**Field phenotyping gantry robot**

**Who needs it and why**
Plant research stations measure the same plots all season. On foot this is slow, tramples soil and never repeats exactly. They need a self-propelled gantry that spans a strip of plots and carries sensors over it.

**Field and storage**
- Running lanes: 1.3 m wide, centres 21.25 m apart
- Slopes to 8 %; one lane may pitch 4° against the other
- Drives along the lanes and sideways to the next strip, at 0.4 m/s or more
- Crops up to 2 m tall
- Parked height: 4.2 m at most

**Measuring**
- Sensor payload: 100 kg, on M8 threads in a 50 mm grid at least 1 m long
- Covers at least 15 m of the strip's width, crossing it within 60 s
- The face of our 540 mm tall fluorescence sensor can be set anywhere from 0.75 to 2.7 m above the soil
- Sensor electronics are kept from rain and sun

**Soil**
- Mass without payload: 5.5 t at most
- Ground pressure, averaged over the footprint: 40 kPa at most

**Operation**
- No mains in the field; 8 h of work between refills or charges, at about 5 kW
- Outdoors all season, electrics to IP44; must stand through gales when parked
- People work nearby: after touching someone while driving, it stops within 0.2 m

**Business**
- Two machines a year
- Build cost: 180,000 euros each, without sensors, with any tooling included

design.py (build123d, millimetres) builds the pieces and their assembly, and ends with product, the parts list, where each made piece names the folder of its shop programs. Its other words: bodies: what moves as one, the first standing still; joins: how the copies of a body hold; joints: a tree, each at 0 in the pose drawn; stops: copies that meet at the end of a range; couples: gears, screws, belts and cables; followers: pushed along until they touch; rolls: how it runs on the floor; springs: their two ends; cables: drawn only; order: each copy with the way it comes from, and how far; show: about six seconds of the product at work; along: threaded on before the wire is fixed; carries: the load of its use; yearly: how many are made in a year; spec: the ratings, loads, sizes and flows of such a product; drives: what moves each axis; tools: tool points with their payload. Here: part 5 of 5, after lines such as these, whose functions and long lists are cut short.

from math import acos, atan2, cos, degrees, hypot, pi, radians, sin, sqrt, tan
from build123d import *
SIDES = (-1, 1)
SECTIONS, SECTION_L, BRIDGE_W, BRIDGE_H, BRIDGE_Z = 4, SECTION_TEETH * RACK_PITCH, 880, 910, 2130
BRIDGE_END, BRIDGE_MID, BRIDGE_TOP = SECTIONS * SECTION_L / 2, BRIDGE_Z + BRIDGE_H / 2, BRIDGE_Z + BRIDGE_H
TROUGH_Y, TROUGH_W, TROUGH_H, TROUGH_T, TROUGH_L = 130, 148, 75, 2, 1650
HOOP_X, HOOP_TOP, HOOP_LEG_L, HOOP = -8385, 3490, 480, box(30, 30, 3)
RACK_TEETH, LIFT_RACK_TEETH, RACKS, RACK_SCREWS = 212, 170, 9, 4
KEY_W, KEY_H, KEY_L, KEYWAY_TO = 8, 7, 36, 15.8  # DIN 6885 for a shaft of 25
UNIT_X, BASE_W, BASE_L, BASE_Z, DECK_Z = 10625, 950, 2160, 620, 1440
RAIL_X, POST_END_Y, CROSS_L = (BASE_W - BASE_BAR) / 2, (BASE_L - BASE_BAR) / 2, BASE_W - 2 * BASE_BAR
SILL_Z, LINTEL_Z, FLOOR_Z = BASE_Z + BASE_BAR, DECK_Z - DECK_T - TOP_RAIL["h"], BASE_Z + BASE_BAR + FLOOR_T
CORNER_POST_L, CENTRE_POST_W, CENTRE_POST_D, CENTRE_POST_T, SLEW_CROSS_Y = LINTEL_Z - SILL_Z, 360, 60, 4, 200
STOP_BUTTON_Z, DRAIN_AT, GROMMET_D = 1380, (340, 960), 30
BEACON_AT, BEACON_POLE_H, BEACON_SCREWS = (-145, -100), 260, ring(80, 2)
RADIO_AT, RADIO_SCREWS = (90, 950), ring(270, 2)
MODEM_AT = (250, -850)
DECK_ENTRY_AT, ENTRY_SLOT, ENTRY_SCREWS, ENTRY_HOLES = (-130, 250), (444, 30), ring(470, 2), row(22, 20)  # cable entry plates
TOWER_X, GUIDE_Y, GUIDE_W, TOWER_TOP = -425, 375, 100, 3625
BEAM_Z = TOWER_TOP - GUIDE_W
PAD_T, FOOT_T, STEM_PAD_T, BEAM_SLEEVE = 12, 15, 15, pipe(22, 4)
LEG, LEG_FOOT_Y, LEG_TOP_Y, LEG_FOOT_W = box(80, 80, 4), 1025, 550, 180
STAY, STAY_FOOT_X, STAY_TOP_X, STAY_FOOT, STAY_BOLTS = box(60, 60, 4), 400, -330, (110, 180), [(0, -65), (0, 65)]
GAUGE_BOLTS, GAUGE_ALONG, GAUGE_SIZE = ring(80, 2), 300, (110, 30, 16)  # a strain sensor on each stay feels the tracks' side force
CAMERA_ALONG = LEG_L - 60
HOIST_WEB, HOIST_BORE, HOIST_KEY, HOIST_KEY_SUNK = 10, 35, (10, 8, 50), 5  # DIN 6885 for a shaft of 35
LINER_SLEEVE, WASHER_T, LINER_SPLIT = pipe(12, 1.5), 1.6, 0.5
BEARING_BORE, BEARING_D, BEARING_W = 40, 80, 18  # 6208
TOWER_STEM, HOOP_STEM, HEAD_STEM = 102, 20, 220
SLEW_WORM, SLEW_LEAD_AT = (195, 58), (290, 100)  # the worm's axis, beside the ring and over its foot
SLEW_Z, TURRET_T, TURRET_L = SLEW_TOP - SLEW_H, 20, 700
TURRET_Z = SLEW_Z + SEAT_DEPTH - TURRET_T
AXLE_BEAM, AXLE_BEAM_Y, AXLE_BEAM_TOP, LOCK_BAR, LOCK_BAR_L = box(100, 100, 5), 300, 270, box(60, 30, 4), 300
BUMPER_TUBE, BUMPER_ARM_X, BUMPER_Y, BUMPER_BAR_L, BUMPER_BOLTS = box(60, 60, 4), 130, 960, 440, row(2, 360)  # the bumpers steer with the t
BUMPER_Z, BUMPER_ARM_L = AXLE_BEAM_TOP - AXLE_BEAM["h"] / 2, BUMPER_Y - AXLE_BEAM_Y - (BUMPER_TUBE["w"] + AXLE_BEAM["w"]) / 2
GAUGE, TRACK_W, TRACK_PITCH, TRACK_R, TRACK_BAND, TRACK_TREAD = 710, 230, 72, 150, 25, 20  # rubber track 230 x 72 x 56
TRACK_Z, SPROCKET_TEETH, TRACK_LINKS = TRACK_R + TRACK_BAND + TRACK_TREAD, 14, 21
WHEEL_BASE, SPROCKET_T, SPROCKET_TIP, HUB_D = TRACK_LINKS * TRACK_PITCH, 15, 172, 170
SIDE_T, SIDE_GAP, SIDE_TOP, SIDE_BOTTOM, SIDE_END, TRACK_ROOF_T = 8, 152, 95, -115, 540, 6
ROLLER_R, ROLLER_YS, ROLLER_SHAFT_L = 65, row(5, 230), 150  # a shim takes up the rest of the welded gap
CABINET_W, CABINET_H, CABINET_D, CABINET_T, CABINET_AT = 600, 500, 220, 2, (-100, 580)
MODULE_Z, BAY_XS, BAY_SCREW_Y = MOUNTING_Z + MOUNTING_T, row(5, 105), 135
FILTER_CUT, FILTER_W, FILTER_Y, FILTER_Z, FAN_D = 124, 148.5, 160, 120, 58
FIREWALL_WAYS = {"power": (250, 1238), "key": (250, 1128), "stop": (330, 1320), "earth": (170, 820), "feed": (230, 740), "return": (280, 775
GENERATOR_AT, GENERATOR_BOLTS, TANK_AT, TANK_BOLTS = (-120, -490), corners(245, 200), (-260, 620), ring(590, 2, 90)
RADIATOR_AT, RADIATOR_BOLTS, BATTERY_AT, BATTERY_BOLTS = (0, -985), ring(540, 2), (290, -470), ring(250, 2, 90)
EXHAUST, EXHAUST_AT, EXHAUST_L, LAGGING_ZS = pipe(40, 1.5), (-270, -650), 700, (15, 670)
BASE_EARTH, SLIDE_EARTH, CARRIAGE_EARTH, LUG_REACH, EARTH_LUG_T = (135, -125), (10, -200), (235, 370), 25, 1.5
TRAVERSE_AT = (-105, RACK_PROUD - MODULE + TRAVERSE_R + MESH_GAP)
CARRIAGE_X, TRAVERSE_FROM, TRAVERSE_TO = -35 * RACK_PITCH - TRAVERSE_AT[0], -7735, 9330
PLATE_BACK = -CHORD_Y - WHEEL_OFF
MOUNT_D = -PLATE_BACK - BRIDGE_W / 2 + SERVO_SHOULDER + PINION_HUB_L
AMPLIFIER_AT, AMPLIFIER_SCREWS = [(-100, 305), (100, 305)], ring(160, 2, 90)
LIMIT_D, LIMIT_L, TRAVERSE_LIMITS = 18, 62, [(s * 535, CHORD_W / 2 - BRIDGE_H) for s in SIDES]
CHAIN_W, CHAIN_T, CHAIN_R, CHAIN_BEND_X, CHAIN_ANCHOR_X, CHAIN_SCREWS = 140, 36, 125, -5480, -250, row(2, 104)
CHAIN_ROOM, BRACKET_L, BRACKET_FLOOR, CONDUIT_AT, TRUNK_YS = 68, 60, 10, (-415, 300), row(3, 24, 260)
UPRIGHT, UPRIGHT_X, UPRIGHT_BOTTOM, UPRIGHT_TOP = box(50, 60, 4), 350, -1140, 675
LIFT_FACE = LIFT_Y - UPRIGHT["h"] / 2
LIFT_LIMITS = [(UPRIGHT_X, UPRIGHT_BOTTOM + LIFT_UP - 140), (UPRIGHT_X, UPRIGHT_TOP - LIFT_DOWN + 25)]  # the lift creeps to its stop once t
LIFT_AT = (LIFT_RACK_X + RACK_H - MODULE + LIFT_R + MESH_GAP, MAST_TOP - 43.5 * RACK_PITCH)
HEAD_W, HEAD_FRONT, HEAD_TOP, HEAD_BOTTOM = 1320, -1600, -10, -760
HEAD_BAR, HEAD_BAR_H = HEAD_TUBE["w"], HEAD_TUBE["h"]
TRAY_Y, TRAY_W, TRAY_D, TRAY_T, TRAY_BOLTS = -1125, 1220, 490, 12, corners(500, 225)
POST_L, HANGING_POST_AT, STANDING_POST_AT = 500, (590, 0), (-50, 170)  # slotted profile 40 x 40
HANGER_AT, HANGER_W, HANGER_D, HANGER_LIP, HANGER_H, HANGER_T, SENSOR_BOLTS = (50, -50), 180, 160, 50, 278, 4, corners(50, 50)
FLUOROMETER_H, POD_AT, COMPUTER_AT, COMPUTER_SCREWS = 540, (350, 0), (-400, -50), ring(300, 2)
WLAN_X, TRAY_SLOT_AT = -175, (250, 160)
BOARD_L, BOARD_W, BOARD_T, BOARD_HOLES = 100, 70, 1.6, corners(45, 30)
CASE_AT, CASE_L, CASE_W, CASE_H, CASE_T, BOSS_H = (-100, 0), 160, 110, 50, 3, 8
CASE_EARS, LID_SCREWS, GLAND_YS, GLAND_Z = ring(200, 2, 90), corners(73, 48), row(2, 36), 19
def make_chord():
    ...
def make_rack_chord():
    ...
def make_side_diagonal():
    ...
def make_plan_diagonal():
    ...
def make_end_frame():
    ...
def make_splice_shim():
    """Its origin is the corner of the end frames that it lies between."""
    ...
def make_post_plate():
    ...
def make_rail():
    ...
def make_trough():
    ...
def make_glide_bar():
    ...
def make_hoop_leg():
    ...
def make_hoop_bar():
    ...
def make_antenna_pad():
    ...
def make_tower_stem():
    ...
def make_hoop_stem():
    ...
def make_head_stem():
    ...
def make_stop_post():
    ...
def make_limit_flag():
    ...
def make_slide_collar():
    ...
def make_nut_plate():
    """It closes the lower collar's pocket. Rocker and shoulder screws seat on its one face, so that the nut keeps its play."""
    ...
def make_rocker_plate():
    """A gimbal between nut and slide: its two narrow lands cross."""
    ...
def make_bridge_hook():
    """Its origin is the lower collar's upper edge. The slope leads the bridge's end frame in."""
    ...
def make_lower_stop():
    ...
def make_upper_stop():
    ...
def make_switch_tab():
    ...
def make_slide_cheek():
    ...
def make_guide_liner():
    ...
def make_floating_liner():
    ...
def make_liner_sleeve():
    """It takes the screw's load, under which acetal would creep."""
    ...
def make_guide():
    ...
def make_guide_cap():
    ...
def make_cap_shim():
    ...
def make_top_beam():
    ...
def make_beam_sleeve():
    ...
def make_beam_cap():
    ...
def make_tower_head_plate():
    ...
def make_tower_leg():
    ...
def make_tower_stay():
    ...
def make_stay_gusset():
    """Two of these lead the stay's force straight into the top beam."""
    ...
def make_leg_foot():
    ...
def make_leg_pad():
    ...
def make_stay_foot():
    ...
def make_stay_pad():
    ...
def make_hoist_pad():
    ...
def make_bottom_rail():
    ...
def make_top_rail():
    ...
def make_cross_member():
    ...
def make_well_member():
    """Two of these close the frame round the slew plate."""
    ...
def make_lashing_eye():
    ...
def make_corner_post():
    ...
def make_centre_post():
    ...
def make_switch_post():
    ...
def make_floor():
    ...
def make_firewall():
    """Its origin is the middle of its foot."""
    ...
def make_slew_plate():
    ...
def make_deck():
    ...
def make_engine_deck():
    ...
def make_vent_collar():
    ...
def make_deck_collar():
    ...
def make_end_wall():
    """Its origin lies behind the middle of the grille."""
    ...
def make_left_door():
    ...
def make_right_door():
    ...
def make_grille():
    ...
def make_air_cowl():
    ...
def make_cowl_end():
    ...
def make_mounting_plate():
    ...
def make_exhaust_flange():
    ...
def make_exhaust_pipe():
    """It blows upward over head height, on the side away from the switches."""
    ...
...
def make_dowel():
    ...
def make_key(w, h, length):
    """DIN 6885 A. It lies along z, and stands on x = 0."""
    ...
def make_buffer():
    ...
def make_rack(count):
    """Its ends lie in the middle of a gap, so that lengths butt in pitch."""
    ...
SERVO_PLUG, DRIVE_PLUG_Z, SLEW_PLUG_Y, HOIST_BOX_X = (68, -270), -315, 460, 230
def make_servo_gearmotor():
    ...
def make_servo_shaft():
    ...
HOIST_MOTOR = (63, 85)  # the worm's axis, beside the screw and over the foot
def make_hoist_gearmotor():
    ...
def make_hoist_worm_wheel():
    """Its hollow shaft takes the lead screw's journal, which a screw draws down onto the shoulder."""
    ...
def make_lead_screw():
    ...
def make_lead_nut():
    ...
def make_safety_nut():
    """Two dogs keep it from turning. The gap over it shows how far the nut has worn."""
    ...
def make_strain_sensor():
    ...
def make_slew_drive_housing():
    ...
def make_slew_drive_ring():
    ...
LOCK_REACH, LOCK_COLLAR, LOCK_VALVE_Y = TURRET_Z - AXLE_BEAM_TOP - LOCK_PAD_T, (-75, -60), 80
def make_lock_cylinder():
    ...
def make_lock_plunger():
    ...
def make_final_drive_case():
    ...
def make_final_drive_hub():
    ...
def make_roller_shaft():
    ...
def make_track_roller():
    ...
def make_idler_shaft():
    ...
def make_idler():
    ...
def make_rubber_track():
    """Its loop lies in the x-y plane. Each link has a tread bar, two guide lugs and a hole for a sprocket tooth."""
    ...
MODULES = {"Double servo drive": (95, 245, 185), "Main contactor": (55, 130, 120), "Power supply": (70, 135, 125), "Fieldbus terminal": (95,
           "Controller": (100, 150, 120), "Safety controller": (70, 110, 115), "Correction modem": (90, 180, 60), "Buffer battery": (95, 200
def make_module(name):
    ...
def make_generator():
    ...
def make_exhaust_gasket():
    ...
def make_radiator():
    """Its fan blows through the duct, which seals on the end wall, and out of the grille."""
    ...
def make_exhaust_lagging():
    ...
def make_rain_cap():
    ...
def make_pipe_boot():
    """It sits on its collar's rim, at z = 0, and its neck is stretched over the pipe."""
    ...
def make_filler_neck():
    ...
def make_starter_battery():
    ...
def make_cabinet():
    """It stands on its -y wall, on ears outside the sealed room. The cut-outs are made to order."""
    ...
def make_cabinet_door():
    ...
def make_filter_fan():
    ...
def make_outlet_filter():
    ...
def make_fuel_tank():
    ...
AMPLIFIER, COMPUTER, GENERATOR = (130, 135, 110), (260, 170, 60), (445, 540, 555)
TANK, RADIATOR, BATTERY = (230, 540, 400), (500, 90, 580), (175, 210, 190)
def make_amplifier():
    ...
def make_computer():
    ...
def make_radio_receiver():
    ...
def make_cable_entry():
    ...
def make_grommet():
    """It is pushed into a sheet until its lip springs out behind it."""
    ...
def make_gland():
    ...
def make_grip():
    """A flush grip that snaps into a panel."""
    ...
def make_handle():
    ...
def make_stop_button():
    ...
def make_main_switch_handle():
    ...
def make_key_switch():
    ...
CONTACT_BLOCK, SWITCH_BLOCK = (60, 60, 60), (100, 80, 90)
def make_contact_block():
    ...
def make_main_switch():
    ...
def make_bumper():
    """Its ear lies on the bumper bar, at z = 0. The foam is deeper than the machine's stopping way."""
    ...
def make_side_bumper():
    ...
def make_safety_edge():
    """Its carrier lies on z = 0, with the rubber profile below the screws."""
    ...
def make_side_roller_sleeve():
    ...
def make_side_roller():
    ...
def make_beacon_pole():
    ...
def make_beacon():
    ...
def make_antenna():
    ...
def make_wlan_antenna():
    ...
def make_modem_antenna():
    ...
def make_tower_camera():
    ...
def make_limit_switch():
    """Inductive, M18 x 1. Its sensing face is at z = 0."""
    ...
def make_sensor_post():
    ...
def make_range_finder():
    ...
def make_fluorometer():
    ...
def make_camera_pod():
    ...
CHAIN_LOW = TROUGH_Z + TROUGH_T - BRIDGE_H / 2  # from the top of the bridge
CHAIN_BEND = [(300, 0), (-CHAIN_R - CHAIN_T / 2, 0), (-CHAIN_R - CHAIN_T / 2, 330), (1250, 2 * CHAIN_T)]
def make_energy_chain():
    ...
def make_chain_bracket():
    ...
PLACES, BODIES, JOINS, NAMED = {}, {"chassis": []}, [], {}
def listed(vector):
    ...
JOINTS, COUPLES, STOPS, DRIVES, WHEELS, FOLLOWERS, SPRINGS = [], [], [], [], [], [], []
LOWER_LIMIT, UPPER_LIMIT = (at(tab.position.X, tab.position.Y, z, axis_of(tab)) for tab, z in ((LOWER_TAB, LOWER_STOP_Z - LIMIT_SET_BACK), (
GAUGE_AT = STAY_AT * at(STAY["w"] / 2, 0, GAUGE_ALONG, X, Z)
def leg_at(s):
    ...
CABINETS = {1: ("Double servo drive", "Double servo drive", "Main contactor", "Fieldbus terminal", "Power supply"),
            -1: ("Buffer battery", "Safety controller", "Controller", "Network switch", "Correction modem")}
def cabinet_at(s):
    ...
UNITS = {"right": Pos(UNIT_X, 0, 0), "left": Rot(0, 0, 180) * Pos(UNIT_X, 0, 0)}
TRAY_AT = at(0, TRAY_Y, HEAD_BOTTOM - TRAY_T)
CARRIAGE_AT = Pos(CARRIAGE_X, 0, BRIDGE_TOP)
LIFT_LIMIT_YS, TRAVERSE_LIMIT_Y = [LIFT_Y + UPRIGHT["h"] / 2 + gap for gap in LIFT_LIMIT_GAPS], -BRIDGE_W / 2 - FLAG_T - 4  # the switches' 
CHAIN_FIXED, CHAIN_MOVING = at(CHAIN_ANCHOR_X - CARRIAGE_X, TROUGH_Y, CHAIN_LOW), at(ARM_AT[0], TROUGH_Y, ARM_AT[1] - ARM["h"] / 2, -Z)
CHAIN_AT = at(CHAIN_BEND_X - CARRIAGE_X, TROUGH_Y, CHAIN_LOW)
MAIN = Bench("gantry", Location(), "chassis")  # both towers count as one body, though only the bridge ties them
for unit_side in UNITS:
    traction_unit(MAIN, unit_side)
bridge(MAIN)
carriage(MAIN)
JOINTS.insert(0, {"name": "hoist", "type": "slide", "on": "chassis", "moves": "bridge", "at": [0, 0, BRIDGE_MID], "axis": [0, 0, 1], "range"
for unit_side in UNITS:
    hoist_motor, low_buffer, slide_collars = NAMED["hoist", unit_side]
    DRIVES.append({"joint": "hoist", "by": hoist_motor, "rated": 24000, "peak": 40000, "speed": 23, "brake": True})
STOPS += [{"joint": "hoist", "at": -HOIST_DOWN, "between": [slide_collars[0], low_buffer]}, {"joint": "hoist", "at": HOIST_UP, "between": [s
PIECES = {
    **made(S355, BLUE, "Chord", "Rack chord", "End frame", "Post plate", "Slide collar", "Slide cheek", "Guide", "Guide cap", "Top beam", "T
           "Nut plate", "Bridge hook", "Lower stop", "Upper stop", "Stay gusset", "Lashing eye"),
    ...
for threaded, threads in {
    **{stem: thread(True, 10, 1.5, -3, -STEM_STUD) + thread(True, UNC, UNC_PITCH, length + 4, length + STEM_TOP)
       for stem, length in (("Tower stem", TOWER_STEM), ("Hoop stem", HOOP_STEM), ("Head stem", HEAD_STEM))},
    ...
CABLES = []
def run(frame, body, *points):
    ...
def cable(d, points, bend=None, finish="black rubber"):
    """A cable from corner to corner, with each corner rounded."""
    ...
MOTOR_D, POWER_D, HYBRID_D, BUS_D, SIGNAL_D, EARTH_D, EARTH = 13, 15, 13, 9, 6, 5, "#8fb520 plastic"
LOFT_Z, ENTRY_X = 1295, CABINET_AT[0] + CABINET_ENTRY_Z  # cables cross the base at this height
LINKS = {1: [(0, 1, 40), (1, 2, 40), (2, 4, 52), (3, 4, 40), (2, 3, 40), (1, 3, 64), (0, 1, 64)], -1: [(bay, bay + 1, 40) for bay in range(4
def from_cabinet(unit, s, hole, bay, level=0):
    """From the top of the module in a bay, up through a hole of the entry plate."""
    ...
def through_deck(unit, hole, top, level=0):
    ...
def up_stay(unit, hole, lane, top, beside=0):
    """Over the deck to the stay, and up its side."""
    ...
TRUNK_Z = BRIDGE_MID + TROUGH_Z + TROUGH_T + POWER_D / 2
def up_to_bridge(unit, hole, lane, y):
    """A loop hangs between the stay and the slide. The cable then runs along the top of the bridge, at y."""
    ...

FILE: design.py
def undercarriage_cables(side, unit):
    """They hang in the slew ring's bore, where they have room to twist."""
    turret, under = "right turret" if side == "right" else "left undercarriage", f"{side} undercarriage"
    down = lambda hole, bay, x, y, z: from_cabinet(unit, 1, hole, bay) + run(unit, "chassis", (x, y, LOFT_Z), (x, y, 1100)) + run(unit, turret, (x, y, z))
    for k, s in enumerate(SIDES):
        plug_x, plug_y = s * (GAUGE / 2 + DRIVE_PLUG_Z), -s * WHEEL_BASE / 2
        cable(MOTOR_D, down(k, 0, 25 * s, -20 * s, 430) + run(unit, turret, (65 * s, -s * 150, 430))
              + run(unit, under, (65 * s, -s * 420, 430), (-plug_x, -s * 560, TRACK_Z), (-plug_x, plug_y, TRACK_Z), (plug_x, plug_y, TRACK_Z)))
        arm_x, arm_z = s * BUMPER_ARM_X, BUMPER_Z + BUMPER_TUBE["h"] / 2 + 4
        cable(SIGNAL_D, down(11 + k, 3, 25 * s, 20 * s, 430) + run(unit, turret, (65 * s, s * 150, 430))
              + run(unit, under, (65 * s, s * 420, 430), (arm_x, s * 520, arm_z), (arm_x, s * 840, arm_z), (arm_x, s * 900, arm_z + 35), (arm_x, s * (BUMPER_Y + BUMPER_TUBE["w"] / 2), arm_z + 35)))
    if side == "right":
        valve = AXLE_BEAM_Y - LOCK_VALVE_Y
        cable(SIGNAL_D, down(7, 3, 0, 45, TURRET_Z - 35) + run(unit, turret, (0, valve, TURRET_Z - 35)))
        for d, z in ((12, TURRET_Z - 55), (SIGNAL_D, TURRET_Z - 78)):  # the hose between the lock cylinders, and the second valve's lead
            cable(d, run(unit, turret, (0, -valve, z), (0, valve, z)))


def unit_cables(side, unit):
    here = lambda *points: run(unit, "chassis", *points)
    undercarriage_cables(side, unit)
    worm_z, motor_z, motor_x = SLEW_Z + SLEW_WORM[1], DECK_Z + PAD_T + HOIST_MOTOR[1] + 82, DECK_ENTRY_AT[0] + ENTRY_HOLES[7]
    cable(MOTOR_D, from_cabinet(unit, 1, 2, 1) + here((*SLEW_LEAD_AT, LOFT_Z), (*SLEW_LEAD_AT, worm_z), (SLEW_LEAD_AT[0], SLEW_PLUG_Y + 70, worm_z),
                                                      (SLEW_WORM[0], SLEW_PLUG_Y + 70, worm_z), (SLEW_WORM[0], SLEW_PLUG_Y, worm_z)))
    cable(MOTOR_D, from_cabinet(unit, 1, 3, 1) + through_deck(unit, 7, motor_z) + here((motor_x, HOIST_MOTOR[0] + 40, motor_z)))
    for hole, s in zip((9, 10), SIDES):
        back, x, y, (way_x, way_z) = s * (BASE_L / 2 - CONTACT_BLOCK[2]), s * DRAIN_AT[0], s * DRAIN_AT[1], FIREWALL_WAYS["stop"]
        wide = here((way_x, 300, way_z), (way_x, y, way_z)) if s < 0 else []  # well clear of the exhaust
        cable(SIGNAL_D, from_cabinet(unit, 1, hole, 3, way_z - LOFT_Z) + wide + here((-10 * s, y, way_z), (-10 * s, y, STOP_BUTTON_Z), (-10 * s, back, STOP_BUTTON_Z)))
        cable(SIGNAL_D, here((10 * s, back, STOP_BUTTON_Z), (10 * s, y, STOP_BUTTON_Z), (x, y, STOP_BUTTON_Z), (x, y, BASE_Z - 25), (s * (RAIL_X - 40), y, BASE_Z - 25)))
    cable(SIGNAL_D, from_cabinet(unit, 1, 13, 3, 35) + here((*BEACON_AT, LOFT_Z + 35), (*BEACON_AT, DECK_Z + BEACON_POLE_H - 16)))
    cable(SIGNAL_D, from_cabinet(unit, 1, 14, 3) + here((*RADIO_AT, LOFT_Z), (*RADIO_AT, DECK_Z + 4)))
    antenna_z, lane = TOWER_TOP + STEM_PAD_T + TOWER_STEM, STAY["h"] / 2 + 25
    cable(SIGNAL_D, from_cabinet(unit, 1, 15, 3) + up_stay(unit, 12, 1, TOWER_TOP - 30) + here((TOWER_X + 80, lane, antenna_z - 60), (TOWER_X + 46, 0, antenna_z - 40), (TOWER_X + 46, 0, antenna_z + 26)))
    cameras = {s: (leg_at(s) * Pos(-LEG["w"] / 2 - 55, 0, CAMERA_ALONG)).position for s in SIDES}
    to_camera = lambda s, e, x: [(TOWER_X + e * x, cameras[s].Y, cameras[s].Z), (TOWER_X + e * 25, cameras[s].Y, cameras[s].Z)]
    cable(SIGNAL_D, from_cabinet(unit, 1, 16, 3) + up_stay(unit, 13, 0, cameras[1].Z) + here(*to_camera(1, 1, 130)))
    cable(SIGNAL_D, here(*to_camera(1, -1, 60)[::-1], (TOWER_X - 60, 560, BEAM_Z + 50), (TOWER_X - 60, -560, BEAM_Z + 50), *to_camera(-1, -1, 60)))
    to_plug = lambda switch: run(unit * switch, "chassis", (0, 0, -LIMIT_L - 40), (0, 0, -LIMIT_L))
    cable(5, from_cabinet(unit, 1, 17, 3) + through_deck(unit, 0, LOWER_LIMIT.position.Z - LIMIT_L - 40) + to_plug(LOWER_LIMIT))
    cable(5, from_cabinet(unit, 1, 18, 3) + up_stay(unit, 14, 1, UPPER_LIMIT.position.Z + LIMIT_L + 40, 14) + to_plug(UPPER_LIMIT))
    cable(5, from_cabinet(unit, 1, 19, 3) + through_deck(unit, 15, DECK_Z + 70) + run(unit * GAUGE_AT, "chassis", (-230, 0, GAUGE_SIZE[2] / 2), (-GAUGE_SIZE[0] / 2, 0, GAUGE_SIZE[2] / 2)))
    x, y = BASE_EARTH
    cable(EARTH_D, from_cabinet(unit, 1, 6, 2) + here((x - 50, y + 6, LOFT_Z), (x - 50, y + 6, BASE_Z + 4), (x - LUG_REACH, y, BASE_Z + 4)), finish=EARTH)
    for s in CABINETS if side == "right" else (1,):
        under = lambda bay, x, z: (BAY_XS[bay] + x, -MODULES[CABINETS[s][bay]][1] / 2, z)
        for a, b, z in LINKS[s]:
            start, end = under(a, 15, z), under(b, -15, z)
            cable(BUS_D, run(unit * cabinet_at(s), "chassis", start, (start[0], -200, z), (end[0], -200, z), end))
        start = under(4, 5, MODULE_Z + 45)
        cable(4, run(unit * cabinet_at(s), "chassis", start, (start[0], -FILTER_Y, start[2]), (CABINET_W / 2 - FAN_D, -FILTER_Y, start[2])))


def plant_cables(left):
    """The generator's leads and hoses. All leave its outboard face, and bend, so that it can shake on its mounts."""
    here = lambda *points: run(left, "chassis", *points)
    face, post, main_z = GENERATOR_AT[0] + GENERATOR[0] / 2, BASE_W / 2 - CENTRE_POST_T, FIREWALL_WAYS["power"][1]

    def through_wall(way, start, end):
        x, z = FIREWALL_WAYS[way]
        return here((face, start, z), (x, start, z), (x, end, z))

    cable(POWER_D, through_wall("power", -320, -20) + here((post - SWITCH_BLOCK[2], -20, main_z)))
    cable(POWER_D, from_cabinet(left, 1, 4, 2) + here((325, 300, LOFT_Z), (325, 150, main_z), (325, 20, main_z), (post - SWITCH_BLOCK[2], 20, main_z)))
    cable(SIGNAL_D, through_wall("key", -300, 0) + here((post - CONTACT_BLOCK[2], 0, FIREWALL_WAYS["key"][1])))
    x, y = BASE_EARTH
    cable(EARTH_D, through_wall("earth", -300, y - 6) + here((x - 50, y - 6, FIREWALL_WAYS["earth"][1]), (x - 50, y - 6, BASE_Z + 4), (x - LUG_REACH, y, BASE_Z + 4)), finish=EARTH)
    (x, y), top = BATTERY_AT, FLOOR_Z + BATTERY[2]
    for s, finish in zip(SIDES, ("black rubber", "red plastic")):
        cable(10, here((x, y + s * 70, top), (x, y + s * 70, top + 70), (face, y + s * 70, top + 70)), finish=finish)
    for way, start, across, x in (("feed", -270, -60, TANK_AT[0] + 40), ("return", -320, -85, TANK_AT[0] - 40)):  # fuel
        z = FIREWALL_WAYS[way][1]
        cable(12, through_wall(way, start, across) + here((x, across, z), (x, TANK_AT[1] - TANK[1] / 2, z)))
    for d, z in ((28, 1200), (28, 790), (SIGNAL_D, 1050)):  # coolant out and back, and the fan's lead
        cable(d, here((face, -710, z), (220, -710, z), (220, RADIATOR_AT[1] + RADIATOR[1] / 2, z)))


def bridge_cables(left, right):
    for d, hole, bay, deck, lane, y in ((POWER_D, 5, 2, 11, 2, TRUNK_YS[0]), (BUS_D, 8, 3, 10, 3, TRUNK_YS[1])):  # the trunks
        halves = [from_cabinet(unit, 1, hole, bay) + up_to_bridge(unit, deck, lane, y) for unit in (left, right)]
        cable(d, halves[0] + halves[1][::-1])
    antenna_z, y = HOOP_TOP + STEM_PAD_T + HOOP_STEM + 26, BRIDGE_W / 2 - 6
    cable(SIGNAL_D, from_cabinet(left, 1, 20, 3) + up_to_bridge(left, 9, 4, TRUNK_YS[2])
          + run(Location(), "bridge", (HOOP_X, TRUNK_YS[2], TRUNK_Z), (HOOP_X, y - 110, BRIDGE_TOP + 20), (HOOP_X, y, BRIDGE_TOP + 20), (HOOP_X, y, HOOP_TOP - 36),
                (HOOP_X + 46, 80, HOOP_TOP - 36), (HOOP_X + 46, 0, HOOP_TOP - 36), (HOOP_X + 46, 0, antenna_z)))
    x, y, z = TOWER_X + SLIDE_EARTH[0] + LUG_REACH, SLIDE_EARTH[1], BRIDGE_TOP - 4
    cable(EARTH_D, from_cabinet(left, 1, 7, 2) + up_to_bridge(left, 8, 5, -y)[:-2] + run(left, "bridge", (TOWER_X + 70, y, z), (x, y, z)), finish=EARTH)
    cable(BUS_D, from_cabinet(right, 1, 20, 3, 20) + from_cabinet(right, -1, 10, 2, 20)[::-1])
    cable(BUS_D, from_cabinet(right, 1, 21, 4, 40) + from_cabinet(right, -1, 2, 0, 40)[::-1])
    cable(SIGNAL_D, from_cabinet(right, -1, 20, 4, -20) + run(right, "chassis", (*MODEM_AT, LOFT_Z - 20), (*MODEM_AT, DECK_Z - 14)))


def carriage_cables(right, car):
    here = lambda *points: run(car, "carriage", *points)
    mid, (tail, low, high, tip) = CHAIN_T / 2, CHAIN_BEND
    lower = lambda y: run(car * CHAIN_FIXED, "bridge", (-BRACKET_L / 2, y, mid)) + run(car * CHAIN_AT, "chain bend", (tail[0], y, mid))
    upper = lambda y: (run(car * CHAIN_AT, "chain bend", (tip[0], y, tip[1] - mid), (tip[0] + 100, y, 3 * mid))
                       + run(car * CHAIN_MOVING, "carriage", (-850, -y, CHAIN_MOVING.position.Z - CHAIN_LOW - 3 * mid), (-130, -y, mid), (-BRACKET_L / 2, -y, mid)))
    for y in CHAIN_SCREWS:  # the chain's two bands of links
        cable(CHAIN_T, lower(y), finish="black plastic")
        cable(CHAIN_T, upper(y), 400, "black plastic")
    (x1, z1), (x2, z2) = AMPLIFIER_AT
    back, arm_z = PLATE_BACK + AMPLIFIER[2], CHAIN_MOVING.position.Z - mid
    for d, y, start, deck, lane, z in ((POWER_D, 15, (1, 4, 2), 9, 4, z1 + 40), (HYBRID_D, -15, (-1, 15, 3), 8, 5, z1)):
        bend = run(car * CHAIN_AT, "chain bend", (low[0] + mid, y, mid), (high[0] + mid, y, high[1] - 1.2 * mid))
        feed = up_to_bridge(right, deck, lane, TROUGH_Y + y) + run(car * CHAIN_FIXED, "bridge", (200, y, d / 2 + 0.5), (100, y, mid))
        x = x1 - 45 - y / 3
        cable(d, from_cabinet(right, *start) + feed + lower(y) + bend + upper(y) + here((x - 60, TROUGH_Y + y, arm_z), (x - 60, TROUGH_Y + y, z), (x, -200, z), (x, back, z)), CHAIN_R)
        cable(d, here((x1 + 35, back, z), (x1 + 35, back + 70, z), (x2 - 35, back + 70, z), (x2 - 35, back, z)))
    for (x, z), face in ((TRAVERSE_AT, PLATE_BACK + MOUNT_D), (LIFT_AT, PLATE_BACK)):
        turn = SERVO_PLUG[0] + z
        cable(MOTOR_D, here((x, back, z1 - 45), (x, face - SERVO_PLUG[1], z1 - 45), (x, face - SERVO_PLUG[1], turn)))
    x, z = CARRIAGE_EARTH
    cable(EARTH_D, here((x - LUG_REACH, PLATE_BACK + 4, z), (x - 45, PLATE_BACK + 4, z), (x - 55, PLATE_BACK + 20, z - 12), (x2 + AMPLIFIER[0] / 2, PLATE_BACK + 20, z - 12)), finish=EARTH)
    for x, z in TRAVERSE_LIMITS:
        s, gap = 1 if x > 0 else -1, PLATE_BACK + 6
        cable(5, here((x, TRAVERSE_LIMIT_Y - LIMIT_L, z), (x, -540, z), (s * 440, -540, -760), (s * 440, gap, -700), (s * 385, gap, -600), (s * 385, gap, 110),
                      (s * 385, back - 50, 170), (s * 385, back - 50, z1 - 45), (s * (x2 + AMPLIFIER[0] / 2), back - 50, z1 - 45)))
    for k, (x, z) in enumerate(LIFT_LIMITS):
        y = PLATE_BACK + 28
        past_rack = [(x + 20, y, z + 10), (x + 20, PLATE_BACK + 6, z + 45), (x + 20, PLATE_BACK + 6, 60), (x, y, 110)] if z < 0 else []
        cable(5, here((x, LIFT_LIMIT_YS[k] + LIMIT_L, z), (x, y, z), *past_rack, (x - 90, y, z2 - 20 + 20 * k), (x2 + AMPLIFIER[0] / 2, y, z2 - 20 + 20 * k)))
    (x, z), y, deck, head_y = CONDUIT_AT, -570, HEAD_BOTTOM + 35, TRAY_Y + COMPUTER_AT[1]
    cable(22, here((x1 - AMPLIFIER[0] / 2, back - 25, z), (x, back - 25, z), (x, y, z), (x, y, -90), (x, y, -1090))
          + run(car, "lift", (-600, y, -1090), (-600, y, -560), (-600, head_y, -560), (-600, head_y, deck), (COMPUTER_AT[0] - COMPUTER[0] / 2, head_y, deck)), 70)


def head_cables(car):
    on_lift, on_tray = lambda *points: run(car, "lift", *points), lambda *points: run(car * TRAY_AT, "lift", *points)
    (cx, cy), (bx, by), slot_y = COMPUTER_AT, CASE_AT, TRAY_SLOT_AT[1]
    rear, port, over = cy + COMPUTER[1] / 2, TRAY_T + 35, 130
    to_computer = lambda k: on_tray((cx + 30 * k, rear + 70, over + 10 * k), (cx + 30 * k, rear + 70, port), (cx + 30 * k, rear, port))
    bar_y, duct_x, outside = LIFT_FACE - HEAD_BAR / 2, UPRIGHT_X - 10, UPRIGHT_X + 42
    cable(10, on_lift((WLAN_X - 40, bar_y, UPRIGHT_TOP + 25), (-320, bar_y - 45, UPRIGHT_TOP + 25), (-320, bar_y - 45, 470), (-140, bar_y - 20, 470), (-140, bar_y, 627),
                      (duct_x, bar_y, 627), (duct_x, bar_y, 10), (outside + 30, bar_y, 10), (outside + 30, LIFT_FACE + 16, 10), (outside + 30, LIFT_FACE + 16, -360), (outside, -800, -260)) + to_computer(-2), 35)
    gland = TRAY_T + GLAND_Z
    into_box = lambda s, y: on_tray((bx + s * (CASE_L / 2 + 55), by + y, gland), (bx + s * BOARD_L / 2, by + y, gland))
    cable(SIGNAL_D, on_tray((cx + COMPUTER[0] / 2, by + GLAND_YS[0], gland)) + into_box(-1, GLAND_YS[0]))
    (px, py), antenna_z = STANDING_POST_AT, TRAY_T + POST_L + HEAD_STEM + 26
    down_post = lambda s: on_tray((px + s * 46, py, antenna_z), (px + s * 46, py, antenna_z - 40), (px + s * 19, py, antenna_z - 90), (px + s * 19, py, antenna_z - 200),
                                  (px + s * 30, py, antenna_z - 260), (px + s * 30, py, over + 60))
    cable(SIGNAL_D, down_post(-1) + on_tray((bx - CASE_L / 2 - 55, by + GLAND_YS[1], over + 60)) + into_box(-1, GLAND_YS[1]))
    cable(SIGNAL_D, down_post(1) + on_tray((px + 30, rear + 70, over + 20)) + to_computer(2))
    sockets = [(HANGER_AT[0], HANGER_AT[1] + 85, -HANGER_H - 45), (POD_AT[0], POD_AT[1] + 120, -150)]
    from_sensor = lambda x, y, z, top: on_tray((x, y, z), (x, slot_y + 10, z), (x, slot_y + 10, top))
    for k, (x, y, z) in enumerate(sockets):
        cable(SIGNAL_D, from_sensor(x + 15, y, z, gland) + on_tray((x + 15 + 40, by + GLAND_YS[1 - k], gland)) + into_box(1, GLAND_YS[1 - k]))
        cable(BUS_D, from_sensor(x - 5, y, z, over + 10 * k) + on_tray((x - 5, rear + 70, over + 10 * k)) + to_computer(k))
    x, y = HANGING_POST_AT
    cable(SIGNAL_D, on_tray((x, y + 20, -POST_L - 17), (x, y + 50, -POST_L - 17), (x, y + 26, -POST_L + 80), (x, y + 26, -120), (460, slot_y, -60), (460, slot_y, over - 10),
                            (400, rear + 70, over - 10)) + to_computer(-1))
    x, y, low = HEAD_W / 2 + 15, LIFT_FACE - 2 * HEAD_BAR, PLATFORM_Z - 40
    from_edge = lambda s, along: on_lift((s * x, along, low), (s * x, along, low - 25))
    cable(5, from_edge(1, y) + from_edge(-1, y)[::-1])
    cable(5, from_edge(-1, y - 40) + on_lift((-570, y - 40, low - 25), (-570, y - 40, HEAD_BOTTOM + 70)) + on_tray((-570, cy + 40, 82), (-570, cy + 40, port), (cx - COMPUTER[0] / 2, cy + 40, port)))


for unit_side, unit_place in UNITS.items():
    unit_cables(unit_side, unit_place)
plant_cables(UNITS["left"])
bridge_cables(UNITS["left"], UNITS["right"])
carriage_cables(UNITS["right"], CARRIAGE_AT)
head_cables(CARRIAGE_AT)
EXHAUST_IN, EXHAUST_OUT = (listed((PLACES["Exhaust pipe"][0] * Pos(0, 0, z)).position) for z in (-20, EXHAUST_L - 10))


def copies(name, piece):
    return [place * piece for place in PLACES[name]]


if __name__ == "__main__":
    assembly = Compound(children=[
        *copies("Chord", make_chord()),  # Chord
        *copies("Rack chord", make_rack_chord()),  # Rack chord
        *copies("End frame", make_end_frame()),  # End frame
        *copies("Post plate", make_post_plate()),  # Post plate
        *copies("Slide collar", make_slide_collar()),  # Slide collar
        *copies("Slide cheek", make_slide_cheek()),  # Slide cheek
        *copies("Guide", make_guide()),  # Guide
        *copies("Guide cap", make_guide_cap()),  # Guide cap
        *copies("Top beam", make_top_beam()),  # Top beam
        *copies("Tower leg", make_tower_leg()),  # Tower leg
        *copies("Tower stay", make_tower_stay()),  # Tower stay
        *copies("Slew plate", make_slew_plate()),  # Slew plate
        *copies("Nut plate", make_nut_plate()),  # Nut plate
        *copies("Bridge hook", make_bridge_hook()),  # Bridge hook
        *copies("Lower stop", make_lower_stop()),  # Lower stop
        *copies("Upper stop", make_upper_stop()),  # Upper stop
        *copies("Stay gusset", make_stay_gusset()),  # Stay gusset
        *copies("Lashing eye", make_lashing_eye()),  # Lashing eye
        *copies("Side diagonal", make_side_diagonal()),  # Side diagonal
        *copies("Plan diagonal", make_plan_diagonal()),  # Plan diagonal
        *copies("Trough", make_trough()),  # Trough
        *copies("Hoop leg", make_hoop_leg()),  # Hoop leg
        *copies("Hoop bar", make_hoop_bar()),  # Hoop bar
        *copies("Antenna pad", make_antenna_pad()),  # Antenna pad
        *copies("Glide bar", make_glide_bar()),  # Glide bar
        *copies("Stop post", make_stop_post()),  # Stop post
        *copies("Limit flag", make_limit_flag()),  # Limit flag
        *copies("Beam sleeve", make_beam_sleeve()),  # Beam sleeve
        *copies("Beam cap", make_beam_cap()),  # Beam cap
        *copies("Tower head plate", make_tower_head_plate()),  # Tower head plate
        *copies("Leg foot", make_leg_foot()),  # Leg foot
        *copies("Leg pad", make_leg_pad()),  # Leg pad
        *copies("Stay foot", make_stay_foot()),  # Stay foot
        *copies("Stay pad", make_stay_pad()),  # Stay pad
        *copies("Hoist pad", make_hoist_pad()),  # Hoist pad
        *copies("Bottom rail", make_bottom_rail()),  # Bottom rail
        *copies("Top rail", make_top_rail()),  # Top rail
        *copies("Cross member", make_cross_member()),  # Cross member
        *copies("Well member", make_well_member()),  # Well member
        *copies("Corner post", make_corner_post()),  # Corner post
        *copies("Centre post", make_centre_post()),  # Centre post
        *copies("Switch post", make_switch_post()),  # Switch post
        *copies("Floor", make_floor()),  # Floor
        *copies("Deck", make_deck()),  # Deck
        *copies("Engine deck", make_engine_deck()),  # Engine deck
        *copies("End wall", make_end_wall()),  # End wall
        *copies("Firewall", make_firewall()),  # Firewall
        *copies("Vent collar", make_vent_collar()),  # Vent collar
        *copies("Deck collar", make_deck_collar()),  # Deck collar
        *copies("Switch tab", make_switch_tab()),  # Switch tab
        *copies("Turret plate", make_turret_plate()),  # Turret plate
        *copies("Turret cheek", make_turret_cheek()),  # Turret cheek
        *copies("Pivot lug", make_pivot_lug()),  # Pivot lug
        *copies("Axle beam", make_axle_beam()),  # Axle beam
        *copies("Inner track plate", make_inner_track_plate()),  # Inner track plate
        *copies("Outer track plate", make_outer_track_plate()),  # Outer track plate
        *copies("Carriage plate", make_carriage_plate()),  # Carriage plate
        *copies("Carriage rib", make_carriage_rib()),  # Carriage rib
        *copies("Lift stop", make_lift_stop()),  # Lift stop
        *copies("Upright", make_upright()),  # Upright
        *copies("Lock pad", make_lock_pad()),  # Lock pad
        *copies("Skid plate", make_skid_plate()),  # Skid plate
        *copies("Roller bar", make_roller_bar()),  # Roller bar
        *copies("Lock bar", make_lock_bar()),  # Lock bar
        *copies("Track roof", make_track_roof()),  # Track roof
        *copies("Bulkhead", make_bulkhead()),  # Bulkhead
        *copies("Fork cheek", make_fork_cheek()),  # Fork cheek
        *copies("Fork yoke", make_fork_yoke()),  # Fork yoke
        *copies("Keeper plate", make_keeper_plate()),  # Keeper plate
        *copies("Chain arm", make_chain_arm()),  # Chain arm
        *copies("Top bar", make_top_bar()),  # Top bar
        *copies("Ridge rail", make_ridge_rail()),  # Ridge rail
        *copies("Rear rail", make_rear_rail()),  # Rear rail
        *copies("Front rail", make_front_rail()),  # Front rail
        *copies("Platform side", make_platform_side()),  # Platform side
        *copies("Joist", make_joist()),  # Joist
        *copies("Cover bow", make_cover_bow()),  # Cover bow
        *copies("Rail sleeve", make_rail_sleeve()),  # Rail sleeve
        *copies("Weld boss", make_weld_boss()),  # Weld boss
        *copies("Bumper arm", make_bumper_arm()),  # Bumper arm
        *copies("Bumper bar", make_bumper_bar()),  # Bumper bar
        *copies("Spring guide", make_spring_guide()),  # Spring guide
        *copies("Stop sleeve", make_stop_sleeve()),  # Stop sleeve
        *copies("Mast", make_mast()),  # Mast
        *copies("Mast lug", make_mast_lug()),  # Mast lug
        *copies("Rail", make_rail()),  # Rail
        *copies("Lift rail", make_lift_rail()),  # Lift rail
        *copies("End washer", make_end_washer()),  # End washer
        *copies("Axle washer", make_axle_washer()),  # Axle washer
        *copies("Liner sleeve", make_liner_sleeve()),  # Liner sleeve
        *copies("Cap shim", make_cap_shim()),  # Cap shim
        *copies("Splice shim", make_splice_shim()),  # Splice shim
        *copies("Exhaust flange", make_exhaust_flange()),  # Exhaust flange
        *copies("Exhaust pipe", make_exhaust_pipe()),  # Exhaust pipe
        *copies("Left door", make_left_door()),  # Left door
        *copies("Right door", make_right_door()),  # Right door
        *copies("Grille", make_grille()),  # Grille
        *copies("Hood gable", make_hood_gable()),  # Hood gable
        *copies("Hood roof", make_hood_roof()),  # Hood roof
        *copies("Air cowl", make_air_cowl()),  # Air cowl
        *copies("Cowl end", make_cowl_end()),  # Cowl end
        *copies("Clamp strip", make_clamp_strip()),  # Clamp strip
        *copies("Back strip", make_back_strip()),  # Back strip
        *copies("Sensor hanger", make_sensor_hanger()),  # Sensor hanger
        *copies("Mounting plate", make_mounting_plate()),  # Mounting plate
        *copies("Slide block", make_slide_block()),  # Slide block
        *copies("Motor mount", make_motor_mount()),  # Motor mount
        *copies("Sensor plate", make_sensor_plate()),  # Sensor plate
        *copies("Cable duct", make_cable_duct()),  # Cable duct
        *copies("Tower stem", make_tower_stem()),  # Tower stem
        *copies("Hoop stem", make_hoop_stem()),  # Hoop stem
        *copies("Head stem", make_head_stem()),  # Head stem
        *copies("V wheel", make_v_wheel()),  # V wheel
        *copies("Wheel axle", make_wheel_axle()),  # Wheel axle
        *copies("Traverse pinion", make_traverse_pinion()),  # Traverse pinion
        *copies("Lift pinion", make_lift_pinion()),  # Lift pinion
        *copies("Rocker plate", make_rocker_plate()),  # Rocker plate
        *copies("Recoil spring", make_recoil_spring()),  # Recoil spring
        *copies("Pivot pin", make_pivot_pin()),  # Pivot pin
        *copies("Pivot bush", make_pivot_bush()),  # Pivot bush
        *copies("Sprocket", make_sprocket()),  # Sprocket
        *copies("Guide liner", make_guide_liner()),  # Guide liner
        *copies("Floating liner", make_floating_liner()),  # Floating liner
        *copies("Lid gasket", make_lid_gasket()),  # Lid gasket
        *copies("Cover roof", make_cover_roof()),  # Cover roof
        *copies("Cover side", make_cover_side()),  # Cover side
        *copies("Cover back", make_cover_back()),  # Cover back

        *copies("Board box", make_board_box()),  # Board box
        *copies("Board box lid", make_board_box_lid()),  # Board box lid
        *copies("Trigger board", make_trigger_board()),  # Trigger board
        *copies("Rack", make_rack(RACK_TEETH)),  # Rack
        *copies("Lift rack", make_rack(LIFT_RACK_TEETH)),  # Lift rack
        *copies("Rubber track", make_rubber_track()),  # Rubber track
        *copies("Roller shaft", make_roller_shaft()),  # Roller shaft
        *copies("Track roller", make_track_roller()),  # Track roller
        *copies("Roller shim", make_ring(13, 30, SIDE_GAP - ROLLER_SHAFT_L)),  # Roller shim
        *copies("Idler shaft", make_idler_shaft()),  # Idler shaft
        *copies("Idler", make_idler()),  # Idler
        *copies("Final drive case", make_final_drive_case()),  # Final drive case
        *copies("Final drive hub", make_final_drive_hub()),  # Final drive hub
        *copies("Slew drive housing", make_slew_drive_housing()),  # Slew drive housing
        *copies("Slew drive ring", make_slew_drive_ring()),  # Slew drive ring
        *copies("Lock cylinder", make_lock_cylinder()),  # Lock cylinder
        *copies("Lock plunger", make_lock_plunger()),  # Lock plunger
        *copies("Hoist gearmotor", make_hoist_gearmotor()),  # Hoist gearmotor
        *copies("Hoist worm wheel", make_hoist_worm_wheel()),  # Hoist worm wheel
        *copies("Lead screw", make_lead_screw()),  # Lead screw
        *copies("Lead nut", make_lead_nut()),  # Lead nut
        *copies("Safety nut", make_safety_nut()),  # Safety nut
        *copies("Strain sensor", make_strain_sensor()),  # Strain sensor
        *copies("Side roller sleeve", make_side_roller_sleeve()),  # Side roller sleeve
        *copies("Side roller", make_side_roller()),  # Side roller
        *copies("Traverse gearmotor", make_servo_gearmotor()),  # Traverse gearmotor
        *copies("Traverse gearmotor shaft", make_servo_shaft()),  # Traverse gearmotor shaft
        *copies("Lift gearmotor", make_servo_gearmotor()),  # Lift gearmotor
        *copies("Lift gearmotor shaft", make_servo_shaft()),  # Lift gearmotor shaft
        *copies("Generator", make_generator()),  # Generator
        *copies("Radiator", make_radiator()),  # Radiator
        *copies("Starter battery", make_starter_battery()),  # Starter battery
        *copies("Exhaust gasket", make_exhaust_gasket()),  # Exhaust gasket
        *copies("Exhaust lagging", make_exhaust_lagging()),  # Exhaust lagging
        *copies("Rain cap", make_rain_cap()),  # Rain cap
        *copies("Pipe boot", make_pipe_boot()),  # Pipe boot
        *copies("Filler neck", make_filler_neck()),  # Filler neck
        *copies("Cabinet", make_cabinet()),  # Cabinet
        *copies("Cabinet door", make_cabinet_door()),  # Cabinet door
        *copies("Filter fan", make_filter_fan()),  # Filter fan
        *copies("Outlet filter", make_outlet_filter()),  # Outlet filter
        *copies("Main switch", make_main_switch()),  # Main switch
        *copies("Main switch handle", make_main_switch_handle()),  # Main switch handle
        *copies("Key switch", make_key_switch()),  # Key switch
        *copies("Earth lug", make_earth_lug()),  # Earth lug
        *copies("Fuel tank", make_fuel_tank()),  # Fuel tank
        *copies("Double servo drive", make_module("Double servo drive")),  # Double servo drive
        *copies("Servo drive", make_amplifier()),  # Servo drive
        *copies("Main contactor", make_module("Main contactor")),  # Main contactor
        *copies("Power supply", make_module("Power supply")),  # Power supply
        *copies("Fieldbus terminal", make_module("Fieldbus terminal")),  # Fieldbus terminal
        *copies("Controller", make_module("Controller")),  # Controller
        *copies("Safety controller", make_module("Safety controller")),  # Safety controller
        *copies("Correction modem", make_module("Correction modem")),  # Correction modem
        *copies("Buffer battery", make_module("Buffer battery")),  # Buffer battery
        *copies("Network switch", make_module("Network switch")),  # Network switch
        *copies("Radio receiver", make_radio_receiver()),  # Radio receiver
        *copies("Computer", make_computer()),  # Computer
        *copies("Cable entry", make_cable_entry()),  # Cable entry
        *copies("Grommet", make_grommet()),  # Grommet
        *copies("Cable gland", make_gland()),  # Cable gland
        *copies("Gland nut", make_nut(16, 22, 5)),  # Gland nut
        *copies("Grip", make_grip()),  # Grip
        *copies("Handle", make_handle()),  # Handle
        *copies("Stop button", make_stop_button()),  # Stop button
        *copies("Contact block", make_contact_block()),  # Contact block
        *copies("Bumper", make_bumper()),  # Bumper
        *copies("Side bumper", make_side_bumper()),  # Side bumper
        *copies("Safety edge", make_safety_edge()),  # Safety edge
        *copies("Door screw", make_door_screw()),  # Door screw
        *copies("Beacon pole", make_beacon_pole()),  # Beacon pole
        *copies("Beacon", make_beacon()),  # Beacon
        *copies("Satellite antenna", make_antenna()),  # Satellite antenna
        *copies("WLAN antenna", make_wlan_antenna()),  # WLAN antenna
        *copies("Modem antenna", make_modem_antenna()),  # Modem antenna
        *copies("Tower camera", make_tower_camera()),  # Tower camera
        *copies("Limit switch", make_limit_switch()),  # Limit switch
        *copies("Limit switch nut", make_nut(LIMIT_D, 24, 4)),  # Limit switch nut
        *copies("Buffer", make_buffer()),  # Buffer
        *copies("Sensor post", make_sensor_post()),  # Sensor post
        *copies("Range finder", make_range_finder()),  # Range finder
        *copies("Fluorometer", make_fluorometer()),  # Fluorometer
        *copies("Camera pod", make_camera_pod()),  # Camera pod
        *copies("Energy chain", make_energy_chain()),  # Energy chain
        *copies("Chain bracket", make_chain_bracket()),  # Chain bracket
        *copies("Key 8x7x36", make_key(KEY_W, KEY_H, KEY_L)),  # Key 8x7x36
        *copies("Key 10x8x50", make_key(*HOIST_KEY)),  # Key 10x8x50
        *copies("Bearing inner ring", make_ring(BEARING_BORE, 52.6, BEARING_W)),  # Bearing inner ring
        *copies("Bearing outer ring", make_ring(52.8, BEARING_D, BEARING_W)),  # Bearing outer ring
        *copies("Shoulder screw, thread lock", make_shoulder_screw()),  # Shoulder screw, thread lock
        *copies("Grease nipple", make_grease_nipple()),  # Grease nipple
        *copies("Rivet nut M5", make_rivet_nut(5)),  # Rivet nut M5
        *copies("Rivet nut M6", make_rivet_nut(6)),  # Rivet nut M6
        *copies("Rivet nut M8", make_rivet_nut(8)),  # Rivet nut M8
        *copies("Dowel", make_dowel()),  # Dowel
        *copies("Nut M20", make_nut(20, 30, 18)),  # Nut M20
        *copies("Tension rod, thread lock", make_tension_rod()),  # Tension rod, thread lock
        *copies("Lock nut M5", make_lock_nut(5, 8, 4.7, 6.2)),  # Lock nut M5
        *copies("Lock nut M6", make_lock_nut(6, 10, 5.2, 7)),  # Lock nut M6
        *copies("Lock nut M8", make_lock_nut(8, 13, 6.8, 9.2)),  # Lock nut M8
        *copies("Lock nut M16", make_lock_nut(16, 24, 14.8, 19.6)),  # Lock nut M16
        *copies("Lock nut M20", make_nut(20, 30, 10)),  # Lock nut M20
        *copies("Washer M8", make_ring(8.4, 16, WASHER_T)),  # Washer M8
        *copies("Washer M12", make_ring(13, 24, 2.5)),  # Washer M12
        *copies("Washer M16", make_ring(17, 30, 3)),  # Washer M16
        *copies("Washer M20", make_ring(21, 37, 3)),  # Washer M20
        *copies("Tapping screw", make_tapping_screw()),  # Tapping screw
        *copies("Screw M6x16, nylon patch", make_button_screw(6, 16)),  # Screw M6x16, nylon patch
        *copies("Screw M12x30, thread lock", make_cap_screw(12, 30)),  # Screw M12x30, thread lock
        *copies("Screw M8x20, thread lock", make_countersunk_screw()),  # Screw M8x20, thread lock
        *copies("Screw M4x8", make_button_screw(4, 8)),  # Screw M4x8
        *copies("Screw M5x16", make_button_screw(5, 16)),  # Screw M5x16
        *copies("Screw M5x20", make_button_screw(5, 20)),  # Screw M5x20
        *copies("Screw M6x12", make_button_screw(6, 12)),  # Screw M6x12
        *copies("Screw M6x20", make_cap_screw(6, 20)),  # Screw M6x20
        *copies("Screw M8x30", make_cap_screw(8, 30)),  # Screw M8x30
        *copies("Screw M8x40", make_cap_screw(8, 40)),  # Screw M8x40
        *copies("Screw M10x80", make_cap_screw(10, 80)),  # Screw M10x80
        *copies("Bolt M20x40, thread lock", make_bolt(20, 40)),  # Bolt M20x40, thread lock
        *copies("Bolt M12x60, thread lock", make_bolt(12, 60)),  # Bolt M12x60, thread lock
        *copies("Bolt M12x50, thread lock", make_bolt(12, 50)),  # Bolt M12x50, thread lock
        *copies("Bolt M12x40, thread lock", make_bolt(12, 40)),  # Bolt M12x40, thread lock
        *copies("Bolt M12x30, thread lock", make_bolt(12, 30)),  # Bolt M12x30, thread lock
        *copies("Bolt M16x40, thread lock", make_bolt(16, 40)),  # Bolt M16x40, thread lock
        *copies("Bolt M10x20", make_bolt(10, 20)),  # Bolt M10x20
        *copies("Bolt M12x120", make_bolt(12, 120)),  # Bolt M12x120
        *copies("Bolt M8x12", make_bolt(8, 12)),  # Bolt M8x12
        *copies("Bolt M8x16, thread lock", make_bolt(8, 16)),  # Bolt M8x16, thread lock
        *copies("Bolt M8x25, thread lock", make_bolt(8, 25)),  # Bolt M8x25, thread lock
        *copies("Bolt M8x20, thread lock", make_bolt(8, 20)),  # Bolt M8x20, thread lock
        *copies("Bolt M8x20", make_bolt(8, 20)),  # Bolt M8x20
        *copies("Bolt M16x60", make_bolt(16, 60)),  # Bolt M16x60
        *copies("Bolt M10x55", make_bolt(10, 55)),  # Bolt M10x55
        *copies("Bolt M10x25", make_bolt(10, 25)),  # Bolt M10x25
        *copies("Bolt M10x30", make_bolt(10, 30)),  # Bolt M10x30
    ])

product = {
    "name": "Field phenotyping gantry robot, outdoor, on rubber tracks",
    "yearly": 2,
    "pieces": PIECES,
    "bodies": BODIES,
    "joins": JOINS,
    "joints": JOINTS,
    "stops": STOPS,
    "couples": COUPLES,
    "followers": FOLLOWERS,
    "springs": SPRINGS,
    "drives": DRIVES,
    "rolls": {"along": [0, 1, 0], "wheels": WHEELS},  # these wheels run on the rubber tracks, and only the tracks on the soil
    "tools": [{"on": "Sensor plate-1", "at": [CARRIAGE_X, TRAY_Y, BRIDGE_TOP + HEAD_BOTTOM - TRAY_T], "payload_kg": 100}],
    # Supply: the key switch starts the diesel generator from its fused 12 V battery. Its 400 V, 14 A pass the main switch to the left drive
    #   cabinet's breaker, and the power trunk carries them over the bridge to the right one's.
    #   400 V for the drives: through each cabinet's twin contactor, 4 mm2; the carriage's from the right cabinet, through the energy chain.
    #   24 V, 20 A: a power supply in each drive cabinet, fed ahead of the contactor; the right one, buffered, feeds the controls and, on 2 x 4 mm2
    #     in the energy chain's network cable, carriage and sensors (7 A). Those 31 m lose 2 V, so it is set to 26 V.
    #   5 V, 50 mA: made on the trigger board.
    # Earth: a core in each 400 V cable, and a lead to a bolt of its own on each base, on the bridge and on the carriage. The lift has 24 V only.
    # Motors, each with its brake and encoder on one hybrid cable of 4 x 1.5 mm2 (18 A peak):
    #   tracks (1.5 kW, 3.4 A): first double drive of their unit, down through the slew ring;
    #   steering (1.5 kW, 3.4 A) and hoist (2.2 kW, 4.8 A): second double drive, through the floor and the deck; it reads the hoist's two limit switches;
    #   traverse (1 kW, 2.4 A) and lift (0.55 kW, 1.4 A): the two drives on the carriage, which read their four limit switches.
    # Steering: while a unit turns, its two tracks run against each other, at 355 mm of track for each radian. The strain sensors on the stays
    #   (fieldbus terminals) trim the two headings, so that the span stays free, and stop the machine at 3 kN of side force.
    #   With the tracks turned for sideways travel, the controller holds them to 0.4 m/s, for the side bumpers' sake.
    # Stop circuit: each stop button in series with a side bumper, each bumper and each radio receiver go to safe inputs of the fieldbus terminals;
    #   the platform's safety edges go through the lift's conduit to a safe input on the carriage. The bus runs from the controller over the right
    #   terminal and the bus trunk to the left one, and carries the safety controller's safe telegrams. On a trip that controller shuts the lock valves
    #   (24 V, right terminal), ramps the tracks down at 0.15 g (85 mm), and only then drops safe torque off, both contactors and all brakes.
    #   Within 1 m of a tower it limits the traverse to 100 mm/s, which the safety edges can take up.
    # Beacons, tower cameras and satellite antennas: fieldbus terminals. Modem antenna: the correction modem. Filter fans: the 24 V of their cabinet.
    #   Fluorometer, camera pod, range finder, head antenna and WLAN: the computer, which hangs on the lift's conduit. The trigger board fires
    #   fluorometer and pod on the head antenna's second pulse.
    "cables": CABLES,
    "order": MAIN.steps,
    "show": [
        {"move": {"roll": 1500, "hoist": 300}, "seconds": 1.5},
        {"move": {"traverse": -7000, "lift": 600}, "seconds": 1.5},
        {"move": {"hoist": 0, "lift": -200}, "seconds": 1},
        {"move": {"traverse": 9000}, "seconds": 3, "steady": True},
        {"move": {"traverse": 0, "lift": 1000, "left steering": 90, "right steering": 90}, "seconds": 2},
    ],
    "carries": [{"on": ["Sensor plate-1"], "newtons": 1000}],
    "spec": {
        "grams": 4500000,
        "volts": 400, "watts": 5000, "ip": 44,
        "flows": [{"of": "exhaust gas", "bar": 0.05, "in": EXHAUST_IN, "out": EXHAUST_OUT, "bore": 35}],  # fuel and coolant run in hoses, which stand with the cables
    },
}
